Builders of routers, printers and handling machines need a compact profile rail guide: a straight rail bolted to the machine bed, with a carriage that runs along it and carries the table. It must move easily lengthwise and hold the table in every other direction. Two rails work side by side, so one carriage need not resist roll alone. The machine supplies drive, brake and end stops.

The fitter takes the carriage off the rail and puts it back by hand, and nothing may fall out. Dust and fine chips settle on the rail. Lubricant is renewed on the machine from either end through an M4 fitting; some builders feed it from the side.

The maker is a linear-motion firm with machining, grinding, heat treatment, presses and moulding. Its suppliers offer castings, forgings, drawn and extruded profiles, sintered parts, sheet work, coatings and standard hardware.

| Item | Target or limit |
|---|---|
| Volume | 50,000 a year |
| Rail on bed | 15 mm wide, 400 mm long; bed shoulder 3.5 mm high |
| Rail screws | seven M4 cap screws, pitch 60 mm, first 20 mm from the end, 4 N m |
| Table face | 28 ± 0.1 mm above bed |
| Table shoulder | 9.5 mm outside the rail's side, reaching 5 mm down |
| Table screws | four M4 on a 26 mm square, entering up to 5 mm |
| Carriage length | at most 70 mm |
| Travel, carriage wholly on rail | at least 300 mm |
| Working load, straight down, up or sideways | 2 kN for 8,000 km |
| Occasional load | 15 kN down, 3 kN lift |
| Force to move it under 2 kN | at most 20 N |
| Speed | 2.5 m/s |
| Temperature | up to 70 °C |
| Total mass | at most 0.85 kg |

# The design

**What the loads ask**

The 15 kN downward load sizes the contacts, and 2 kN over 8,000 km sets the life. With life = 50 km × (C/P)³, the dynamic rating C must be at least 2 × (8,000/50)^(1/3) = 10.9 kN. Lift is limited by the machine's screws: 4 N m on M4 gives about 4/(0.2 × 0.004) = 5 kN of clamp, and a carriage standing over one screw puts most of the lift on it.

**Getting 300 mm of travel from a short carriage**

1. *Rolling contact.* A plain slide with friction of 0.1 needs 200 N to move under 2 kN. The limit is 20 N, so the carriage runs on balls.

2. *Endless rows.* Balls in a cage travel half as far as the carriage. For 300 mm of travel the block would need 150 mm beyond its loaded length, about 189 mm in all. The limit is 70 mm, so the balls must recirculate.

3. *Four rows at 45°.* Two rows in pointed grooves could carry the same vertical load, but under preload each ball touches at four points and skids. Four rows give each ball two contacts. The upper rows take downward load, the lower rows lift, and the two rows on one side take side load. The contact lines meet inside the rail, which gives up roll stiffness and tolerates a slightly twisted bed. The second rail holds roll.

4. *Thirteen 3 mm balls under load in each row.* These need a steel block 39.4 mm long. Shared equally, 15 kN puts 15,000/(26 × cos 45°) = 816 N on each ball. The static rating is taken as 16.97 kN and the dynamic rating as 11.38 kN, both still to be tested. Static capacity follows number × diameter²: fifteen 2.5 mm balls would give 80% of it, 13.6 kN, which is too little. Twelve 3 mm balls would lower the dynamic rating to about 10.8 kN, just short.

**Rail and block**

5. *Rail.* It is 15 mm high. A 20 mm rail would add about 5 × 10 × 400 mm³ of steel, 0.15 kg after the screw holes, and pass the mass limit. The waist is 10 mm wide, which makes room for ball retainers. The counterbores are 5.3 mm deep, so the 4 mm screw heads lie 1.3 mm below the top. Bearing steel 100Cr6 gives hard raceways. Their radius is 1.545 mm, 0.515 of the ball's diameter.

6. *Block.* Case-hardening steel 20MnCr5 gives hard grooves on a tough body, and the threads can be kept soft. The last 4 mm of each groove opens by 0.025 mm, so a ball takes up load gradually. The price is that the balls between carry more than the equal share. Return bores of 3.4 mm run through the legs.

**Turning the balls past the end screws**

7. *Leaning loops.* If the loops lay level, their 3.3 mm turns would leave 5 − 3.3 = 1.7 mm between them, too little for an M2 screw. Leaning the upper ones 20° up and the lower ones 20° down leaves 0.9 mm of wall on each side of a 2.4 mm screw hole.

8. *Cap and guide.* A one-piece cap would enclose a curved tunnel that no core can leave. The cap therefore forms the outer wall of each turn, and a separate half-round guide forms the inner wall. Both are acetal, which slides well against steel. Two spigots, 29.6 mm apart, line the cap up with the block.

**Keeping balls in and dirt out**

9. *Retainers.* Off the rail, a moulded acetal retainer holds the upper rows. Beside the waist there is room for only 0.5 mm of thickness, so the lower rows get bent stainless strip. Both leave openings of about 2.7 mm against the block's ridge, smaller than the ball.

10. *Seals.* NBR end seals follow the rail's section with 0.2 mm of interference. Each is moulded onto a 0.6 mm steel plate that takes the screw heads. NBR bottom seals on the lower retainers' feet close the long gaps and run through the caps to the end seals.

11. *Grease.* An M4 port in each cap leads to a channel that divides to all four rows. Closed side ports can be drilled open.

**How each piece is made at 50,000 sets a year**

- Rail: drawn bar already near its section, sawn, drilled, induction hardened all round so that it bows little, then ground.
- Block: forged as a U. Cutting it from solid would turn about a quarter of the envelope into chips at the throat alone. It is milled, drilled, broached, case hardened, blackened and ground. Raised lands limit the grinding.
- Caps, guides, top retainers: injection moulded. The cap has 0.5° of draft and a slide for each side.
- Lower retainers: blanked, then bent once through 70°.
- Seal plates: blanked and pierced in one stroke.
- Seals: rubber moulded onto their steel.
- Port plugs: cold headed, with rolled threads.
- Bought: 124 balls of 3 mm and four ISO 7045 M2 × 12 screws. Ball grade sets the preload.

**Building the carriage without losing a ball**

1. Mould the seals onto their plates and lower retainers.
2. Lay three balls in grease in each turn of both caps, then seat the guides over them.
3. Fit one cap and its end seal to the block with two screws and thread-locking compound.
4. Slide in the top retainer, then the lower retainers with their seals.
5. Load 13 balls into each groove and 12 into each return bore. Each loop then holds 31, with a little over one ball's room free.
6. Fit the second cap, seal and screws.
7. Add about 1 cm³ of lithium grease and fit both plugs.
8. Push the carriage over the rail's chamfered end.

**Check against the brief**

| Target | Verdict |
|---|---|
| 50,000 a year | processes chosen for it; not costed |
| Rail, bed shoulder and rail screws | met: 15 × 400 mm, seven holes at 60 mm, the first (400 − 6 × 60)/2 = 20 mm from the end; carriage 4.3 mm above bed, shoulder 3.5 mm |
| Table face 28 ± 0.1 mm | 28 mm nominal; tolerance to be tested |
| Table shoulder | met: 9.5 mm offset, strip reaching 6 mm down, shoulder 5 mm |
| Table screws | met: 26 mm square, threads 5.5 mm deep for 5 mm of screw |
| Length 70 mm | met: 61.4 mm over the seal lips |
| Travel 300 mm | met: 400 − 61.4 = 338.6 mm |
| 2 kN for 8,000 km | to be tested; 50 × (11.38/2)³ = 9,200 km |
| 15 kN down | to be tested; contact stress estimated at 3,900 MPa with equal sharing |
| 3 kN lift | to be tested; below the 5 kN clamp of one rail screw |
| 20 N to move | to be tested; estimate 12 N |
| 2.5 m/s | to be tested |
| 70 °C | to be tested with acetal and NBR |
| 0.85 kg | met: 0.76 kg |
| Nothing falls out | openings in the block 2.7 mm; handling to be tested |
| Dust and chips | to be tested; the rail's seven open counterbores collect dirt and need flush caps, not in the model yet; heavy chips need bellows |
| Lubrication from ends | M4 port at each end; met only once a 6 × 2 mm spacer ring, which a nipple needs to clear the rubber, is added to the set |
| Lubrication from side | possible after drilling; thread only about 3.3 mm long, so its hold on a fitting must be proved before release |

Three more weak spots remain. The rail is not straightened after hardening, so its bow must be measured, and a straightening step added if grinding leaves too much. The grooves are ground as flats and honed to their arc, so their radius needs gauging. The balls could carry far more lift than the M4 rail screws, and the machine builder must respect the lower limit.

design.py (build123d, millimetres) builds the pieces and their assembly, and ends with product, the parts list, where each made piece names the folder of its shop programs. Its other words: bodies: what moves as one, the first standing still; joins: how the copies of a body hold; joints: a tree, each at 0 in the pose drawn; order: each copy with the way it comes from, and how far; show: about six seconds of the product at work; stands: false if it is held, hung or bolted down; mounted: what a wall, door or bench holds; comes_out: pulls right out; part_of: the larger machine; carries: the load of its use; yearly: how many are made in a year; spec: the ratings, loads, sizes and flows of such a product; fills: oil, gas, sand, potting or vacuum in a vessel, not drawn.

FILE: design.py
"""Size 15 profile rail guide: a 400 mm rail and a square carriage on four loops of balls."""
from math import cos, radians, sin, sqrt, tan

from build123d import *


# Sections are drawn in Y and Z, with the rail's underside at Z = 0.
DRAFT = 0.5  # degrees, on mouldings
PLAY, END_PLAY = 0.1, 0.2  # a side and at each end, where one piece plugs into another
SOCKET_PLAY, SOCKET_TAPER = 0.15, 4  # a retainer's socket is wide at its mouth and snug at the tongue's tip
BREAK = 0.5  # chamfer on the ends of rail and block

# Rail: standard faces "rail 15" and "rail 15 foot"
RAIL_L, RAIL_W, RAIL_H = 400, 15, 15
CROWN_W, WAIST_W = 10.6, 10
FOOT_H, FOOT_CHAMFER = 3.5, 0.4
SHOULDER_Z = FOOT_H + (RAIL_W - WAIST_W) / 2  # the foot rises to the waist at 45 degrees
WAIST_TOP, RIDGE_LOW, RIDGE_HIGH = 9.35, 10.3, 13.8
RELIEF_Y, RELIEF_W, RELIEF_DEEP = 4, 2, 0.3  # two flutes under the foot
BOLT_PITCH, BOLTS = 60, 7
BOLT_D, BOLT_HEAD_D, BOLT_HEAD_DEEP, BOLT_CHAMFER = 4.5, 7.5, 5.3, 0.4

# Ball loops
BALL_D = 3
BALL_Y, ROWS_Z, ROW_PITCH = 7.4, 12.2, 5  # centres of the loaded balls
GROOVE_R = 0.515 * BALL_D  # the balls touch both grooves; their grade sets the preload
GROOVE_SHIFT = (GROOVE_R - BALL_D / 2) / sqrt(2)  # puts the contacts at 45 degrees
EASE, EASE_L = 0.025, 4  # the block's grooves open toward their ends by a ball's squeeze at the rated load
RETURN_D, TURN_D = 3.4, 3.3  # return bores and turns
MOUTH_D = 3.7  # lead-in where grooves, bores and turns meet
TURN_R, TURN_TILT = 3, 20  # the loops lean apart to pass the end screws
LOADED_BALLS, RETURN_BALLS, TURN_ANGLES = 13, 12, (90, 30, 150)  # in each loop

# Block: standard faces "square block 15" and "square block 15 top"
BLOCK_L, BLOCK_W, BLOCK_TOP, BLOCK_BOTTOM = 39.4, 34, 28, 4.3
DATUM_H, FLANK_RELIEF, BLOCK_CHAMFER, ROOT_R = 6, 0.3, 0.8, 0.5
FLUTE_Y, FLUTE_W, FLUTE_DEEP = 6, 6, 0.5  # between the three top lands
MOUNT_PITCH, MOUNT_D, MOUNT_DEEP, MOUNT_CHAMFER = 26, 4, 5.5, 0.25
MOUNT_DRILL_D, MOUNT_DRILL_DEEP = 3.3, 7
THROAT_W, THROAT_TOP = 15.4, 17.2
STEP_Y, STEP_TOP = 10.8, 5.9  # step for the bottom seals
SCREW_Y, SCREW_D, SCREW_L, SCREW_HEAD_D, SCREW_HEAD_H = 11.5, 2, 12, 4, 1.6
SCREW_DEEP, SCREW_DRILL_D, SCREW_DRILL_DEEP, SCREW_HOLE_D = 4.5, 1.6, 5.5, 2.4
SPIGOT_Y, SPIGOT_D, SPIGOT_L, SPIGOT_CHAMFER = 14.8, 2, 1.5, 0.3  # one on each leg of a cap, between its turns
SPIGOT_HOLE_D, SPIGOT_HOLE_DEEP = 2.1, 2

# End cap and return guide
CAP_T, CAP_W, CAP_TOP, CAP_CHAMFER = 8, 33, 24, 1
CAP_GAP, CAP_LEAD = 0.2, 0.4  # to the rail, and the lead-in for the rail's end
PORT_Z, PORT_D, PORT_PITCH = 20, 4, 0.7  # grease port M4
PORT_CORED_D, PORT_MOUTH_D = 3, 5
SIDE_PORT_X, SIDE_PORT_Z, SIDE_PORT_D, SIDE_PORT_DEEP = 4.5, 21, 3.2, 2.5
PANEL_X, PANEL_Z, PANEL_W, PANEL_H, PANEL_DEEP = 4.2, 12.5, 3, 9, 0.3
CHANNEL_W, CHANNEL_DEEP, FORK_Y = 1.3, 1, 8.5  # grease channel
WELL_Y, WELL_D, WELL_DEEP = 12, 2.4, 6  # behind each blind side port
CORINGS = [(6.5, 20.7, 6, 4, 5.5), (7.8, 18.2, 6, 3.6, 2.2), (12.2, 16.3, 5.6, 3.8, 2.2), (11.2, 8.4, 7.6, 3.2, 2.2)]  # y, z, width, height, depth
CHEEK_RISE, SCOOP_X, SCOOP_END_RISE, SCOOP_END_X = 2.6, 2.4, 1.2, 3.2  # a scoop's slanted nose, from its cheek to the ridge
GUIDE_R, GUIDE_END, GUIDE_FLAT_Y = 2, 2.1, 13.4  # half-round, its length beyond the middle of a turn, and a flat for the gate
FEED_Y, FEED_W, FEED_DEEP = 9.4, 1, 0.5  # grease grooves behind the guide

# Retainers and bottom seals
RETAINER_GAP, RETAINER_R = 0.25, 1.6  # to the rail and round the balls
RETAINER_LIP_Z = 15.1  # the top retainer's edges reach down to here
TONGUE_W, TONGUE_T, TONGUE_L = 6, 0.8, 1.6
STRIP_T, STRIP_BEND_R, STRIP_LEAN = 0.5, 0.5, 20  # the lower retainer is an angle of steel strip
STRIP_W, STRIP_ROOT_Y, STRIP_TOP = 2, 7.5, STEP_TOP - PLAY  # its foot
LEG_H, TAB_Z, TAB_W = 3.8, 1.4, 1.3  # up its leg: the top edge, and the tabs that plug into the caps
SKIRT_Y, SKIRT_ROOT_Y, SKIRT_T = 6.35, 7, 0.3  # the bottom seal's lip, drawn 0.18 into the rail's shoulder
SKIRT_TOP_Y, SKIRT_TAIL_Y = 7.4, 8.5  # its back, where it is narrow to pass through the caps

# End seal and port plug
SEAL_T, SEAL_INSET, SEAL_ROUND = 1.5, 0.1, 0.5
LIP_L, LIP_ROOT, LIP_TIP = 1.5, 1.6, 0.35
LIP_GRIP, LIP_RELIEF = 0.2, 0.4  # into the rail at the tip, clear of it behind
SILL_T = 0.35  # closes the corner between the lips of end seal and bottom seal
PLATE_T, PLATE_INSET, PLATE_GAP, PLATE_R = 0.6, 0.6, 1, 0.5
PLUG_HEAD_D, PLUG_HEAD_H, PLUG_RIM, PLUG_FLAT_D, PLUG_KEY = 6, 2, 0.8, 3.6, 2.5
PLUG_L, PLUG_SOCKET_DEEP, PLUG_HOLE_D = 8, 1.5, 4.5
HEAD_GAP = 0.1  # between a head and the rubber round it

CARRIAGE_X = 37
CARRIAGE_L = BLOCK_L + 2 * (CAP_T + SEAL_T + LIP_L)
INSERT_L = BLOCK_L - 2 * END_PLAY  # of what lies between the caps
RETAINER_L = INSERT_L + 2 * TONGUE_L  # over the ends that plug into them
SKIRT_L = BLOCK_L + 2 * CAP_T  # the bottom seals butt on both end seals
STRIP_L = SKIRT_L - 2 * END_PLAY
SEAL_BOTTOM = BLOCK_BOTTOM + SEAL_INSET
STRIP_BOTTOM, STRIP_EDGE_Y = STRIP_TOP - STRIP_T, STRIP_ROOT_Y + STRIP_W

SIDES = (1, -1)
ROWS = [(side, row) for side in SIDES for row in SIDES]
RETURN_Y = BALL_Y + 2 * TURN_R * cos(radians(TURN_TILT))
RETURN_RISE = ROW_PITCH / 2 + 2 * TURN_R * sin(radians(TURN_TILT))
TURN_Y, TURN_RISE = (BALL_Y + RETURN_Y) / 2, (ROW_PITCH / 2 + RETURN_RISE) / 2


def four(y, rise):
    """A place in the section for each of the four loops."""
    return [(side * y, ROWS_Z + row * rise) for side, row in ROWS]


def pair(y, z):
    return [(side * y, z) for side in SIDES]


BALL_ROWS = four(BALL_Y, ROW_PITCH / 2)
RAIL_GROOVES = four(BALL_Y + GROOVE_SHIFT, ROW_PITCH / 2 + GROOVE_SHIFT)
BLOCK_GROOVES = four(BALL_Y - GROOVE_SHIFT, ROW_PITCH / 2 - GROOVE_SHIFT)
RETURNS = four(RETURN_Y, RETURN_RISE)
CROWNING = [(GROOVE_R + EASE, BLOCK_L / 2), (GROOVE_R, BLOCK_L / 2 - EASE_L)]  # radius and X
# The middle of each loop: its Y points from the loaded row to the return bore.
LOOPS = [Location((0, *at), (90 - side * (90 - row * TURN_TILT), 0, 0)) for (side, row), at in zip(ROWS, four(TURN_Y, TURN_RISE))]
# The heel of a lower retainer in the section: its leg leans toward the rail and passes the balls as closely as the turns do.
HEEL_Y = BALL_Y - TURN_D / 2 / cos(radians(STRIP_LEAN)) + (ROWS_Z - ROW_PITCH / 2 - STRIP_TOP) * tan(radians(STRIP_LEAN))
HEEL = Location((HEEL_Y, STRIP_TOP), STRIP_LEAN)
LEGS = [Pos(), Pos(0, 0, 2 * ROWS_Z) * Rot(180, 0, 0)]
UP, DOWN = (Align.CENTER, Align.CENTER, Align.MIN), (Align.CENTER, Align.CENTER, Align.MAX)


def symmetric(*half):
    """The corners of an outline, from those of its +Y half, bottom to top."""
    return [*half, *[(-y, z) for y, z in reversed(half)]]


def rail_outline(grow=0, grooves=True):
    """The rail's section above its underside, grown all round."""
    with BuildSketch() as section:
        Polygon(*symmetric((RAIL_W / 2, 0), (RAIL_W / 2, FOOT_H), (WAIST_W / 2, SHOULDER_Z), (WAIST_W / 2, WAIST_TOP),
                           (RAIL_W / 2, RIDGE_LOW), (RAIL_W / 2, RIDGE_HIGH), (CROWN_W / 2, RAIL_H)), align=None)
        if grooves:
            with Locations(RAIL_GROOVES):
                Circle(GROOVE_R, mode=Mode.SUBTRACT)
        if grow:
            offset(amount=grow, kind=Kind.INTERSECTION)
    return section.sketch


def rail_section():
    with BuildSketch() as section:
        add(rail_outline())
        chamfer(section.vertices().group_by(Axis.Y)[0], FOOT_CHAMFER)
        with Locations(pair(RELIEF_Y, RELIEF_DEEP / 2)):
            Trapezoid(RELIEF_W, RELIEF_DEEP, 45, mode=Mode.SUBTRACT)
    return section.sketch


def make_rail():
    with BuildPart() as rail:
        with BuildSketch(Plane.YZ):
            add(rail_outline())
        extrude(amount=RAIL_L / 2, both=True)
        ends = rail.edges().group_by(Axis.X)
        chamfer((ends[0] + ends[-1]).filter_by_position(Axis.Z, BREAK, RAIL_H), BREAK)  # leads the seals and the balls on
        with BuildSketch(Plane.YZ):
            add(rail_section())
        extrude(amount=RAIL_L / 2, both=True, mode=Mode.INTERSECT)
        with Locations((0, 0, RAIL_H)), GridLocations(BOLT_PITCH, 0, BOLTS, 1):
            CounterBoreHole(BOLT_D / 2, BOLT_HEAD_D / 2, BOLT_HEAD_DEEP)
            CounterSinkHole(BOLT_D / 2, BOLT_HEAD_D / 2 + BOLT_CHAMFER, counter_sink_angle=90)
    return rail.part


def block_section():
    with BuildSketch() as section:
        Polygon(*symmetric((BLOCK_W / 2, BLOCK_BOTTOM), (BLOCK_W / 2, BLOCK_TOP)), align=None)
        with Locations(pair(BLOCK_W - FLANK_RELIEF, 0)):  # the flanks stand back from the datum strips
            RectangleRounded(BLOCK_W, 2 * (BLOCK_TOP - DATUM_H), ROOT_R, mode=Mode.SUBTRACT)
        corners = section.vertices().group_by(Axis.Y)
        chamfer(corners[0] + corners[-1], BLOCK_CHAMFER)
        with Locations(pair(FLUTE_Y, BLOCK_TOP + FLUTE_DEEP)):
            RectangleRounded(FLUTE_W, 4 * FLUTE_DEEP, ROOT_R, mode=Mode.SUBTRACT)
        RectangleRounded(THROAT_W, 2 * THROAT_TOP, ROOT_R, mode=Mode.SUBTRACT)
        RectangleRounded(2 * STEP_Y, 2 * STEP_TOP, ROOT_R, mode=Mode.SUBTRACT)
        with Locations(RETURNS):
            Circle(RETURN_D / 2, mode=Mode.SUBTRACT)
    return section.sketch


def raceway():
    """One of the block's ball grooves, along X, crowned at both ends."""
    with BuildPart() as race:
        with BuildSketch():
            Polygon(*symmetric((BLOCK_L / 2, 0), *[(x, r) for r, x in CROWNING]), align=None)
        revolve(axis=Axis.X)
    return race.part


def make_block():
    with BuildPart() as block:
        with Locations((0, 0, BLOCK_BOTTOM)):
            Box(BLOCK_L, BLOCK_W, BLOCK_TOP - BLOCK_BOTTOM, align=UP)
        chamfer(block.edges().filter_by(Axis.Z) + block.edges().filter_by(Axis.Y).group_by(Axis.Z)[-1], BREAK)
        with BuildSketch(Plane.YZ):
            add(block_section())
        extrude(amount=BLOCK_L / 2, both=True, mode=Mode.INTERSECT)
        with Locations([(0, *at) for at in BLOCK_GROOVES]):
            add(raceway(), mode=Mode.SUBTRACT)
        with Locations((0, 0, BLOCK_TOP)), GridLocations(MOUNT_PITCH, MOUNT_PITCH, 2, 2):
            CounterSinkHole(MOUNT_D / 2, MOUNT_D / 2 + MOUNT_CHAMFER, MOUNT_DEEP, 90)
            Hole(MOUNT_DRILL_D / 2, MOUNT_DRILL_DEEP)
        for end in (Plane.YZ, Plane.YZ.rotated((0, 0, 180))):
            with Locations(end.offset(BLOCK_L / 2)):
                with Locations(pair(SCREW_Y, ROWS_Z)):
                    CounterBoreHole(SCREW_DRILL_D / 2, SCREW_D / 2, SCREW_DEEP, SCREW_DRILL_DEEP)
                with Locations(pair(SPIGOT_Y, ROWS_Z)):
                    Hole(SPIGOT_HOLE_D / 2, SPIGOT_HOLE_DEEP)
                with Locations(BLOCK_GROOVES + RETURNS):
                    Cone(0, MOUTH_D / 2, MOUTH_D / 2, align=DOWN, mode=Mode.SUBTRACT)
    return block.part


def cap_outline(inset=0):
    with BuildSketch() as outline:
        with Locations((0, (CAP_TOP + BLOCK_BOTTOM) / 2)):
            Rectangle(CAP_W - 2 * inset, CAP_TOP - BLOCK_BOTTOM - 2 * inset)
        chamfer(outline.vertices(), CAP_CHAMFER)
    return outline.sketch


def groove(points, width):
    """A groove through the points, rounded at its bends."""
    with BuildSketch() as path:
        with BuildLine():
            Polyline(points)
        trace(line_width=width)
        for bend in points[1:-1]:
            with Locations(bend):
                Circle(width / 2)
    return path.sketch


def guide_bar(play=0):
    """A half-round bar across both turns of one leg, mitred at the end screw."""
    middle = Plane.XY.offset(ROWS_Z)
    with BuildPart() as bar:
        with Locations(LOOPS[0] * Pos(0, 0, GUIDE_END + play)):
            Cylinder(GUIDE_R, 2 * ROW_PITCH, align=DOWN)
        split(bisect_by=Plane.YZ)
        split(bisect_by=middle)
        mirror(about=middle)
    return bar.part


def return_mouth():
    """The lead-in from a return bore to its turn."""
    with BuildPart() as mouth:
        with Locations((0, TURN_R)):
            Cone(MOUTH_D / 2, BALL_D / 2, MOUTH_D - BALL_D, rotation=(0, 90, 0), align=UP)
    return mouth.part


def grease_fork():
    """Two equal branches, from the middle of a guide to the upper and the lower row."""
    return groove([BALL_ROWS[0], (FEED_Y, ROWS_Z), BALL_ROWS[1]], FEED_W)


def turn_pocket():
    """The outer wall of a turn."""
    with BuildPart() as pocket:
        with BuildSketch(Plane.XZ):
            SlotCenterPoint((0, 0), (TURN_R, 0), TURN_D)
            split(bisect_by=Plane.YZ)
        revolve(axis=Axis.Z)
        split(bisect_by=Plane.YZ)
        add(return_mouth())
    return pocket.part


def cap_hollows():
    """What is sunk into the cap's inner face: turns, seats, grease channels and sockets."""
    with BuildPart() as hollows:
        with Locations(LOOPS):
            add(turn_pocket())
        with Locations(LEGS):
            add(guide_bar(PLAY))
        # The scoops are cut back to a blunt nose. The cheeks beside them keep the balls in, and lift them before the nose.
        with BuildSketch(Plane.XZ):
            with Locations((0, ROWS_Z)):
                Polygon(*symmetric((CHEEK_RISE, 0), (CHEEK_RISE, SCOOP_X), (SCOOP_END_RISE, SCOOP_END_X)), align=None, rotation=-90)
        extrude(amount=RAIL_W / 2 + CAP_GAP + SCOOP_END_X * tan(radians(DRAFT)), both=True)
        with BuildSketch(Plane.YZ):
            add(grease_fork())
            mirror(about=Plane.YZ)
        extrude(amount=FEED_DEEP)
        with BuildSketch(Plane.YZ):
            add(groove([(0, PORT_Z), (FORK_Y, PORT_Z), (WELL_Y, SIDE_PORT_Z)], CHANNEL_W))
            add(groove([(FORK_Y, PORT_Z), (TURN_Y, ROWS_Z + TURN_RISE)], CHANNEL_W))
            mirror(about=Plane.YZ)
        extrude(amount=CHANNEL_DEEP)
        with BuildSketch(Plane.YZ):
            with Locations(pair(WELL_Y, SIDE_PORT_Z)):
                Circle(WELL_D / 2)
        extrude(amount=WELL_DEEP, taper=DRAFT)
        with BuildSketch(Plane.YZ):  # sockets for the retainers
            with Locations((0, THROAT_TOP - PLAY - TONGUE_T / 2)):
                Rectangle(TONGUE_W + 2 * SOCKET_PLAY, TONGUE_T + 2 * SOCKET_PLAY)
            with Locations(HEEL * Pos(-STRIP_T / 2, TAB_Z)):
                Rectangle(STRIP_T + 2 * SOCKET_PLAY, TAB_W + 2 * SOCKET_PLAY)
            mirror(about=Plane.YZ)
        extrude(amount=TONGUE_L + END_PLAY, taper=SOCKET_TAPER)
    return hollows.part


def cap_side_recesses(side):
    """The blind spare port and the sunk panel on one side of the cap."""
    with BuildPart() as recesses:
        with Locations(Plane.XZ.offset(-side * CAP_W / 2)):
            with Locations((SIDE_PORT_X, SIDE_PORT_Z)):
                Cylinder(SIDE_PORT_D / 2, 2 * SIDE_PORT_DEEP)
            with Locations((PANEL_X, PANEL_Z)):
                Box(PANEL_W, PANEL_H, 2 * PANEL_DEEP)
    return recesses.part


def strip_slot():
    """The way for a bottom seal through a cap's leg: the retainer's foot rests on a ledge, and a nose keeps it there."""
    root, tail, edge = STRIP_ROOT_Y - PLAY, SKIRT_TAIL_Y + PLAY, STRIP_EDGE_Y + PLAY
    ledge, nose, top = STRIP_BOTTOM - PLAY, STRIP_BOTTOM + PLAY / 2, STRIP_TOP + PLAY
    with BuildSketch() as slot:
        Polygon((WAIST_W / 2, 0), (tail, 0), (tail, ledge), (edge, ledge), (edge, top), (root, top), (root, nose),
                (WAIST_W / 2, nose), align=None)
    return slot.sketch


def cap_moulding():
    """The cap before its port is tapped. The inner face lies at X = 0."""
    outer = Plane.YZ.offset(CAP_T)
    with BuildPart() as cap:
        with BuildSketch(Plane.YZ):
            add(cap_outline())
        extrude(amount=CAP_T, taper=DRAFT)
        for x, lead in ((0, 0), (CAP_T - CAP_LEAD, 0), (CAP_T, CAP_LEAD)):
            with BuildSketch(Plane.YZ.offset(x)):
                add(rail_outline(CAP_GAP + x * tan(radians(DRAFT)) + lead))
        loft(ruled=True, mode=Mode.SUBTRACT)
        with BuildSketch(Plane.YZ):
            add(strip_slot())
            mirror(about=Plane.YZ)
        extrude(amount=CAP_T, taper=-DRAFT, mode=Mode.SUBTRACT)
        add(cap_hollows(), mode=Mode.SUBTRACT)
        for y, z, width, height, depth in CORINGS:
            with BuildSketch(outer):
                with Locations(pair(y, z)):
                    RectangleRounded(width, height, 1)
            extrude(amount=-depth, taper=DRAFT, mode=Mode.SUBTRACT)
        with BuildSketch(outer):
            with Locations(pair(SCREW_Y, ROWS_Z)):
                Circle(SCREW_HOLE_D / 2)
            with Locations((0, PORT_Z)):
                Circle(PORT_CORED_D / 2)
        extrude(amount=-CAP_T, mode=Mode.SUBTRACT)
        with BuildSketch(Plane.YZ):
            with Locations(pair(SPIGOT_Y, ROWS_Z)):
                Circle(SPIGOT_D / 2)
        extrude(amount=-SPIGOT_L)
        chamfer(cap.edges().group_by(Axis.X)[0], SPIGOT_CHAMFER)
        for side in SIDES:
            add(cap_side_recesses(side), mode=Mode.SUBTRACT)
    return cap.part


def make_end_cap():
    with BuildPart() as cap:
        add(cap_moulding())
        with Locations(Plane.YZ.offset(CAP_T)), Locations((0, PORT_Z)):
            CounterSinkHole(PORT_D / 2, PORT_MOUTH_D / 2, CAP_T, 90)
    return cap.part


def grease_feeds():
    """Grooves in a guide's back: from the cap's channel down to the middle, where they fork to both rows."""
    upper, lower = four(TURN_Y, TURN_RISE)[:2]
    inlets = four(FORK_Y, PORT_Z - ROWS_Z)  # one at each end, so that the guide fits either leg
    with BuildPart() as feeds:
        with BuildSketch(Plane.YZ):
            add(groove([inlets[0], upper, (FEED_Y, ROWS_Z), lower, inlets[1]], FEED_W))
            add(grease_fork())
        extrude(amount=FEED_DEEP)
    return feeds.part


def guide_body():
    """The inner walls of the turns in one leg of a cap. The end screw clamps the guide between cap and block."""
    with BuildPart() as guide:
        add(guide_bar())
        split(bisect_by=Plane.XZ.offset(-GUIDE_FLAT_Y))
        with Locations(LOOPS[:2]):
            Torus(TURN_R, TURN_D / 2, mode=Mode.SUBTRACT)
            add(return_mouth(), mode=Mode.SUBTRACT)
        with BuildSketch(Plane.YZ):
            with Locations((SCREW_Y, ROWS_Z)):
                Circle(SCREW_HOLE_D / 2)
        extrude(amount=GUIDE_R, mode=Mode.SUBTRACT)
    return guide.part


def make_return_guide():
    with BuildPart() as guide:
        add(guide_body())
        add(grease_feeds(), mode=Mode.SUBTRACT)
    return guide.part


def make_top_retainer():
    edge, top = THROAT_W / 2 - ROOT_R, THROAT_TOP - PLAY
    with BuildPart() as retainer:
        with BuildSketch(Plane.YZ):
            Polygon(*symmetric((edge, RETAINER_LIP_Z), (edge, top)), align=None)
            add(rail_outline(RETAINER_GAP, grooves=False), mode=Mode.SUBTRACT)
            with Locations(BALL_ROWS):
                Circle(RETAINER_R, mode=Mode.SUBTRACT)
        extrude(amount=INSERT_L / 2, both=True)
        with Locations((0, 0, top)):
            Box(RETAINER_L, TONGUE_W, TONGUE_T, align=DOWN)
    return retainer.part


def make_lower_retainer():
    """Its leg stands in the rail's waist and keeps the lower row in; its foot carries the bottom seal."""
    with BuildPart() as retainer:
        with BuildSketch(Plane.YZ):
            with BuildLine():
                FilletPolyline((STRIP_EDGE_Y, STRIP_TOP), HEEL.position, (HEEL * Pos(0, LEG_H)).position, radius=STRIP_BEND_R)
                offset(amount=STRIP_T, side=Side.LEFT)
            make_face()
        extrude(amount=INSERT_L / 2, both=True)
        with BuildSketch(Plane.XY.offset(STRIP_TOP)):
            with Locations((0, STRIP_ROOT_Y + STRIP_W / 2)):
                RectangleRounded(STRIP_L, STRIP_W, STRIP_T)
        extrude(amount=-STRIP_T)
        with BuildSketch(Location((0, HEEL_Y, STRIP_TOP), (90 + STRIP_LEAN, 0, 0))):
            with Locations((0, TAB_Z)):
                RectangleRounded(RETAINER_L, TAB_W, STRIP_T / 2)
        extrude(amount=STRIP_T)
    return retainer.part


def make_bottom_seal():
    """Its lip rubs on the shoulder of the rail's foot, and its back closes the step in the block."""
    with BuildPart() as seal:
        with BuildSketch(Plane.YZ):
            Polygon((SKIRT_Y, SEAL_BOTTOM), (SKIRT_TAIL_Y, SEAL_BOTTOM), (SKIRT_TAIL_Y, STRIP_BOTTOM), (SKIRT_TOP_Y, STRIP_BOTTOM),
                    (SKIRT_ROOT_Y, SEAL_BOTTOM + SKIRT_T), (SKIRT_Y, SEAL_BOTTOM + SKIRT_T), align=None)
        extrude(amount=SKIRT_L / 2, both=True)
        with BuildSketch(Plane.YZ):
            Polygon((SKIRT_TAIL_Y, SEAL_BOTTOM), (STEP_Y, SEAL_BOTTOM), (STEP_Y, STRIP_BOTTOM), (SKIRT_TAIL_Y, STRIP_BOTTOM), align=None)
        extrude(amount=INSERT_L / 2, both=True)
    return seal.part


def make_seal_plate():
    with BuildPart() as plate:
        with BuildSketch(Plane.YZ) as outline:
            add(cap_outline(PLATE_INSET))
            add(rail_outline(PLATE_GAP, grooves=False), mode=Mode.SUBTRACT)
            fillet(outline.vertices(), PLATE_R)
            with Locations(pair(SCREW_Y, ROWS_Z)):
                Circle(SCREW_HOLE_D / 2, mode=Mode.SUBTRACT)
            with Locations((0, PORT_Z)):
                Circle(PLUG_HOLE_D / 2, mode=Mode.SUBTRACT)
        extrude(amount=PLATE_T)
    return plate.part


def seal_opening():
    """The room for the rail in the end seal; it narrows to the wiping edge."""
    with BuildPart() as opening:
        for x, grow in ((0, LIP_RELIEF), (SEAL_T, LIP_RELIEF), (SEAL_T + LIP_L, -LIP_GRIP)):
            with BuildSketch(Plane.YZ.offset(x)):
                add(rail_outline(grow))
        loft(ruled=True)
        with BuildSketch(Plane.YZ):  # a sill at each side carries the bottom seal's lip on to the wiping edge
            with Locations((SKIRT_Y, SEAL_BOTTOM)):
                Rectangle(STRIP_W, SILL_T, align=Align.MIN)
            mirror(about=Plane.YZ)
        extrude(amount=SEAL_T + LIP_L, mode=Mode.SUBTRACT)
    return opening.part


def make_end_seal():
    """The face that lies on the cap is at X = 0."""
    with BuildPart() as seal:
        with BuildSketch(Plane.YZ):
            add(cap_outline(SEAL_INSET))
        extrude(amount=SEAL_T)
        fillet(seal.faces().sort_by(Axis.X)[-1].edges(), SEAL_ROUND)
        for x, grow in ((SEAL_T - SEAL_ROUND, LIP_ROOT), (SEAL_T, LIP_ROOT), (SEAL_T + LIP_L, LIP_TIP)):
            with BuildSketch(Plane.YZ.offset(x)):
                add(rail_outline(grow, grooves=False))
        loft(ruled=True)
        split(bisect_by=Plane.XY.offset(SEAL_BOTTOM))
        add(seal_opening(), mode=Mode.SUBTRACT)
        with BuildSketch(Plane.YZ):  # the heads bear on the plate
            with Locations(pair(SCREW_Y, ROWS_Z)):
                Circle(SCREW_HEAD_D / 2 + HEAD_GAP)
            with Locations((0, PORT_Z)):
                Circle(PLUG_HEAD_D / 2 + HEAD_GAP)
        extrude(amount=SEAL_T + LIP_L, mode=Mode.SUBTRACT)
        add(make_seal_plate(), mode=Mode.SUBTRACT)
    return seal.part


def plug_section():
    with BuildSketch() as section:
        with BuildLine():
            Polyline((PLUG_FLAT_D / 2, PLUG_HEAD_H), (0, PLUG_HEAD_H), (0, -PLUG_L), (PORT_D / 2, -PLUG_L), (PORT_D / 2, 0),
                     (PLUG_HEAD_D / 2, 0), (PLUG_HEAD_D / 2, PLUG_RIM))
            RadiusArc((PLUG_HEAD_D / 2, PLUG_RIM), (PLUG_FLAT_D / 2, PLUG_HEAD_H), -PLUG_HEAD_H)
        make_face()
    return section.sketch


def make_port_plug():
    """A low button head on an M4 thread; a grease nipple on a spacer ring, or the host's oil line, can take its place."""
    with BuildPart() as plug:
        with BuildSketch(Plane.XZ):
            add(plug_section())
        revolve(axis=Axis.Z)
        with BuildSketch(Plane.XY.offset(PLUG_HEAD_H)):
            RegularPolygon(PLUG_KEY / 2, 6, major_radius=False)
        extrude(amount=-PLUG_SOCKET_DEEP, mode=Mode.SUBTRACT)
    return plug.part


def make_end_screw():
    """ISO 7045 pan head with a cross recess."""
    with BuildPart() as screw:
        Cylinder(SCREW_HEAD_D / 2, SCREW_HEAD_H, align=UP)
        fillet(screw.edges().sort_by(Axis.Z)[-1], SCREW_HEAD_H / 2)
        Cylinder(SCREW_D / 2, SCREW_L, align=DOWN)
        for plane in (Plane.XZ, Plane.YZ):
            with BuildSketch(plane):
                with Locations((0, SCREW_HEAD_H)):
                    Trapezoid(1.1 * SCREW_D, SCREW_D / 2, 55, rotation=180, align=(Align.CENTER, Align.MIN))
            extrude(amount=SCREW_D / 8, both=True, mode=Mode.SUBTRACT)
    return screw.part


def make_ball():
    with BuildPart() as ball:
        Sphere(BALL_D / 2)
    return ball.part


def ball_row(count, y):
    return [Pos((k + 0.5) * BLOCK_L / count - BLOCK_L / 2, y) for k in range(count)]


CARRIAGE = Pos(CARRIAGE_X, 0, 0)
BOTH_WAYS = [CARRIAGE, CARRIAGE * Rot(0, 0, 180)]
CAPS = [way * Pos(BLOCK_L / 2, 0, 0) for way in BOTH_WAYS]
SEALS = [cap * Pos(CAP_T, 0, 0) for cap in CAPS]
TURN_BALLS = [cap * loop * Rot(0, 0, angle) * Pos(0, -TURN_R) for cap in CAPS for angle in TURN_ANGLES for loop in LOOPS]
ROW_BALLS = [CARRIAGE * loop * at for at in ball_row(LOADED_BALLS, -TURN_R) + ball_row(RETURN_BALLS, TURN_R) for loop in LOOPS]

if __name__ == "__main__":
    cap, guide, plate, seal = make_end_cap(), make_return_guide(), make_seal_plate(), make_end_seal()
    retainer, skirt = make_lower_retainer(), make_bottom_seal()
    screw, plug, ball = make_end_screw(), make_port_plug(), make_ball()
    assembly = Compound(children=[
        make_rail(),  # Rail-1
        CARRIAGE * make_block(),  # Block-1
        *[at * cap for at in CAPS],  # End cap
        *[at * leg * guide for at in CAPS for leg in LEGS],  # Return guide
        CARRIAGE * make_top_retainer(),  # Top retainer-1
        *[way * retainer for way in BOTH_WAYS],  # Lower retainer
        *[way * skirt for way in BOTH_WAYS],  # Bottom seal
        *[at * plate for at in SEALS],  # Seal plate
        *[at * seal for at in SEALS],  # End seal
        *[at * Pos(PLATE_T, y, z) * Rot(0, 90, 0) * screw for at in SEALS for y, z in pair(SCREW_Y, ROWS_Z)],  # End screw
        *[at * Pos(PLATE_T, 0, PORT_Z) * Rot(0, 90, 0) * plug for at in SEALS],  # Port plug
        *[at * ball for at in TURN_BALLS + ROW_BALLS],  # Ball
    ])


def copies(name, count, first=1):
    return [f"{name}-{first + k}" for k in range(count)]


def put(names, way, travel):
    return {"put": names, "from": [way, 0, 0], "travel": travel}


def fours(first, count, way, travel):
    """Balls go in four at a time, one to each loop."""
    return [put(copies("Ball", len(LOOPS), first + k), way, travel) for k in range(0, count, len(LOOPS))]


def filled_cap(n, way):
    """A cap with the balls of its turns, laid in grease and shut in by its two guides."""
    count = len(TURN_BALLS) // 2
    return {"group": f"cap {n}", "steps": [{"put": [f"End cap-{n}"]}, *fours(1 + (n - 1) * count, count, -way, 15),
                                           put(copies("Return guide", 2, 2 * n - 1), -way, 15)]}


def moulded_on(rubber, steel, way):
    # The rubber is not pushed on: it is vulcanised onto the steel in the mould
    return {"group": rubber, "steps": [{"put": [steel]}, {"put": [rubber], "from": way, "travel": 5}]}


def closed_end(n, way):
    return [filled_cap(n, way), put([f"@cap {n}"], way, 20),
            moulded_on(f"End seal-{n}", f"Seal plate-{n}", [way, 0, 0]), put([f"@End seal-{n}"], way, 15),
            put(copies("End screw", 2, 2 * n - 1), way, 20)]


COUNTS = {"Block": 1, "End cap": 2, "Return guide": 4, "Top retainer": 1, "Lower retainer": 2, "Bottom seal": 2,
          "Seal plate": 2, "End seal": 2, "End screw": 4, "Port plug": 2, "Ball": len(TURN_BALLS + ROW_BALLS)}
STROKE = RAIL_L - CARRIAGE_L

product = {
    "name": "Profile rail guide, size 15, with square carriage",
    "yearly": 50000,
    "pieces": {
        "Rail": {"folder": "rail", "material": "bearing steel 100Cr6", "finish": "ground steel"},
        "Block": {"folder": "block", "material": "case-hardening steel 20MnCr5", "finish": "blackened steel"},
        "End cap": {"folder": "end_cap", "material": "acetal (POM)", "finish": "#35946f plastic",
                    "threads": [{"male": False, "d": PORT_D, "pitch": PORT_PITCH, "from": [CAP_T, 0, PORT_Z], "to": [0, 0, PORT_Z]}]},
        "Return guide": {"folder": "return_guide", "material": "acetal (POM)", "finish": "grey plastic"},
        "Top retainer": {"folder": "top_retainer", "material": "acetal (POM)", "finish": "black plastic"},
        "Lower retainer": {"folder": "lower_retainer", "material": "stainless steel 304", "finish": "stainless steel"},
        "Bottom seal": {"folder": "bottom_seal", "material": "rubber NBR", "finish": "black rubber"},
        "Seal plate": {"folder": "seal_plate", "material": "steel DC01", "finish": "phosphated steel"},
        "End seal": {"folder": "end_seal", "material": "rubber NBR", "finish": "#e8444c rubber"},
        "Port plug": {"folder": "port_plug", "material": "cold-heading steel C10C", "finish": "blackened steel",
                      "threads": [{"male": True, "d": PORT_D, "pitch": PORT_PITCH, "from": [0, 0, -PORT_PITCH], "to": [0, 0, -PLUG_L]}]},
        "End screw": {"bought": f"ISO7045 M{SCREW_D}x{SCREW_L}", "finish": "blackened steel"},
        "Ball": {"bought": f"BALL {BALL_D}"},
    },
    "bodies": {"rail": ["Rail-1"], "carriage": [copy for name, count in COUNTS.items() for copy in copies(name, count)]},
    "joins": [[f"{rubber}-{n}", f"{steel}-{n}", "overmould"] for rubber, steel in (("End seal", "Seal plate"), ("Bottom seal", "Lower retainer")) for n in (1, 2)],
    # The carriage runs off either end of the rail; the host machine has the end stops.
    "joints": [{"name": "travel", "type": "slide", "on": "rail", "moves": "carriage", "at": [CARRIAGE_X, 0, ROWS_Z], "axis": [1, 0, 0],
                "range": [-STROKE / 2 - CARRIAGE_X, STROKE / 2 - CARRIAGE_X], "comes_out": True}],
    "order": [
        {"put": ["Rail-1"]},
        {"group": "carriage", "steps": [
            {"put": ["Block-1"]},
            *closed_end(2, -1),
            put(["Top retainer-1"], 1, 50),
            moulded_on("Bottom seal-1", "Lower retainer-1", [0, 0, -1]), put(["@Bottom seal-1"], 1, 50),
            moulded_on("Bottom seal-2", "Lower retainer-2", [0, 0, -1]), put(["@Bottom seal-2"], 1, 50),
            *fours(len(TURN_BALLS) + 1, len(ROW_BALLS), 1, 50),
            *closed_end(1, 1),
            put(["Port plug-1"], 1, 15),
            put(["Port plug-2"], -1, 15)]},
        put(["@carriage"], 1, RAIL_L / 2 + CARRIAGE_L)],
    "show": [{"move": {"travel": 125}, "seconds": 1.5}, {"move": {"travel": -200}, "seconds": 3}, {"move": {"travel": 0}, "seconds": 1.5}],
    "carries": [{"on": ["Block-1"], "newtons": 11380}],  # dynamic rating
    "fills": [{"in": "Block-1", "of": "lithium grease", "litres": 0.001}],
    "stands": False,
    "mounted": ["Rail-1"],  # by seven M4 cap screws of the host machine
    "part_of": "linear axis of a machine",
    "spec": {"size": [RAIL_L, BLOCK_W, BLOCK_TOP], "grams": 760,
             "mates": [["Rail-1", "rail 15"], ["Rail-1", "rail 15 foot"], ["Block-1", "square block 15"], ["Block-1", "square block 15 top"]],
             # A hand pushes it only at set-up; in service the host machine's screw or belt drives and holds it
             "work": [{"drive": "travel", "by": "hand", "out": "travel", "travel": 338}],
             "loads": [{"on": "Block-1", "newtons": 16970, "way": way, "at": [CARRIAGE_X, 0, z]}  # static rating: down, up, sideways
                       for way, z in (([0, 0, -1], BLOCK_TOP), ([0, 0, 1], BLOCK_TOP), ([0, 1, 0], ROWS_Z))]},
}
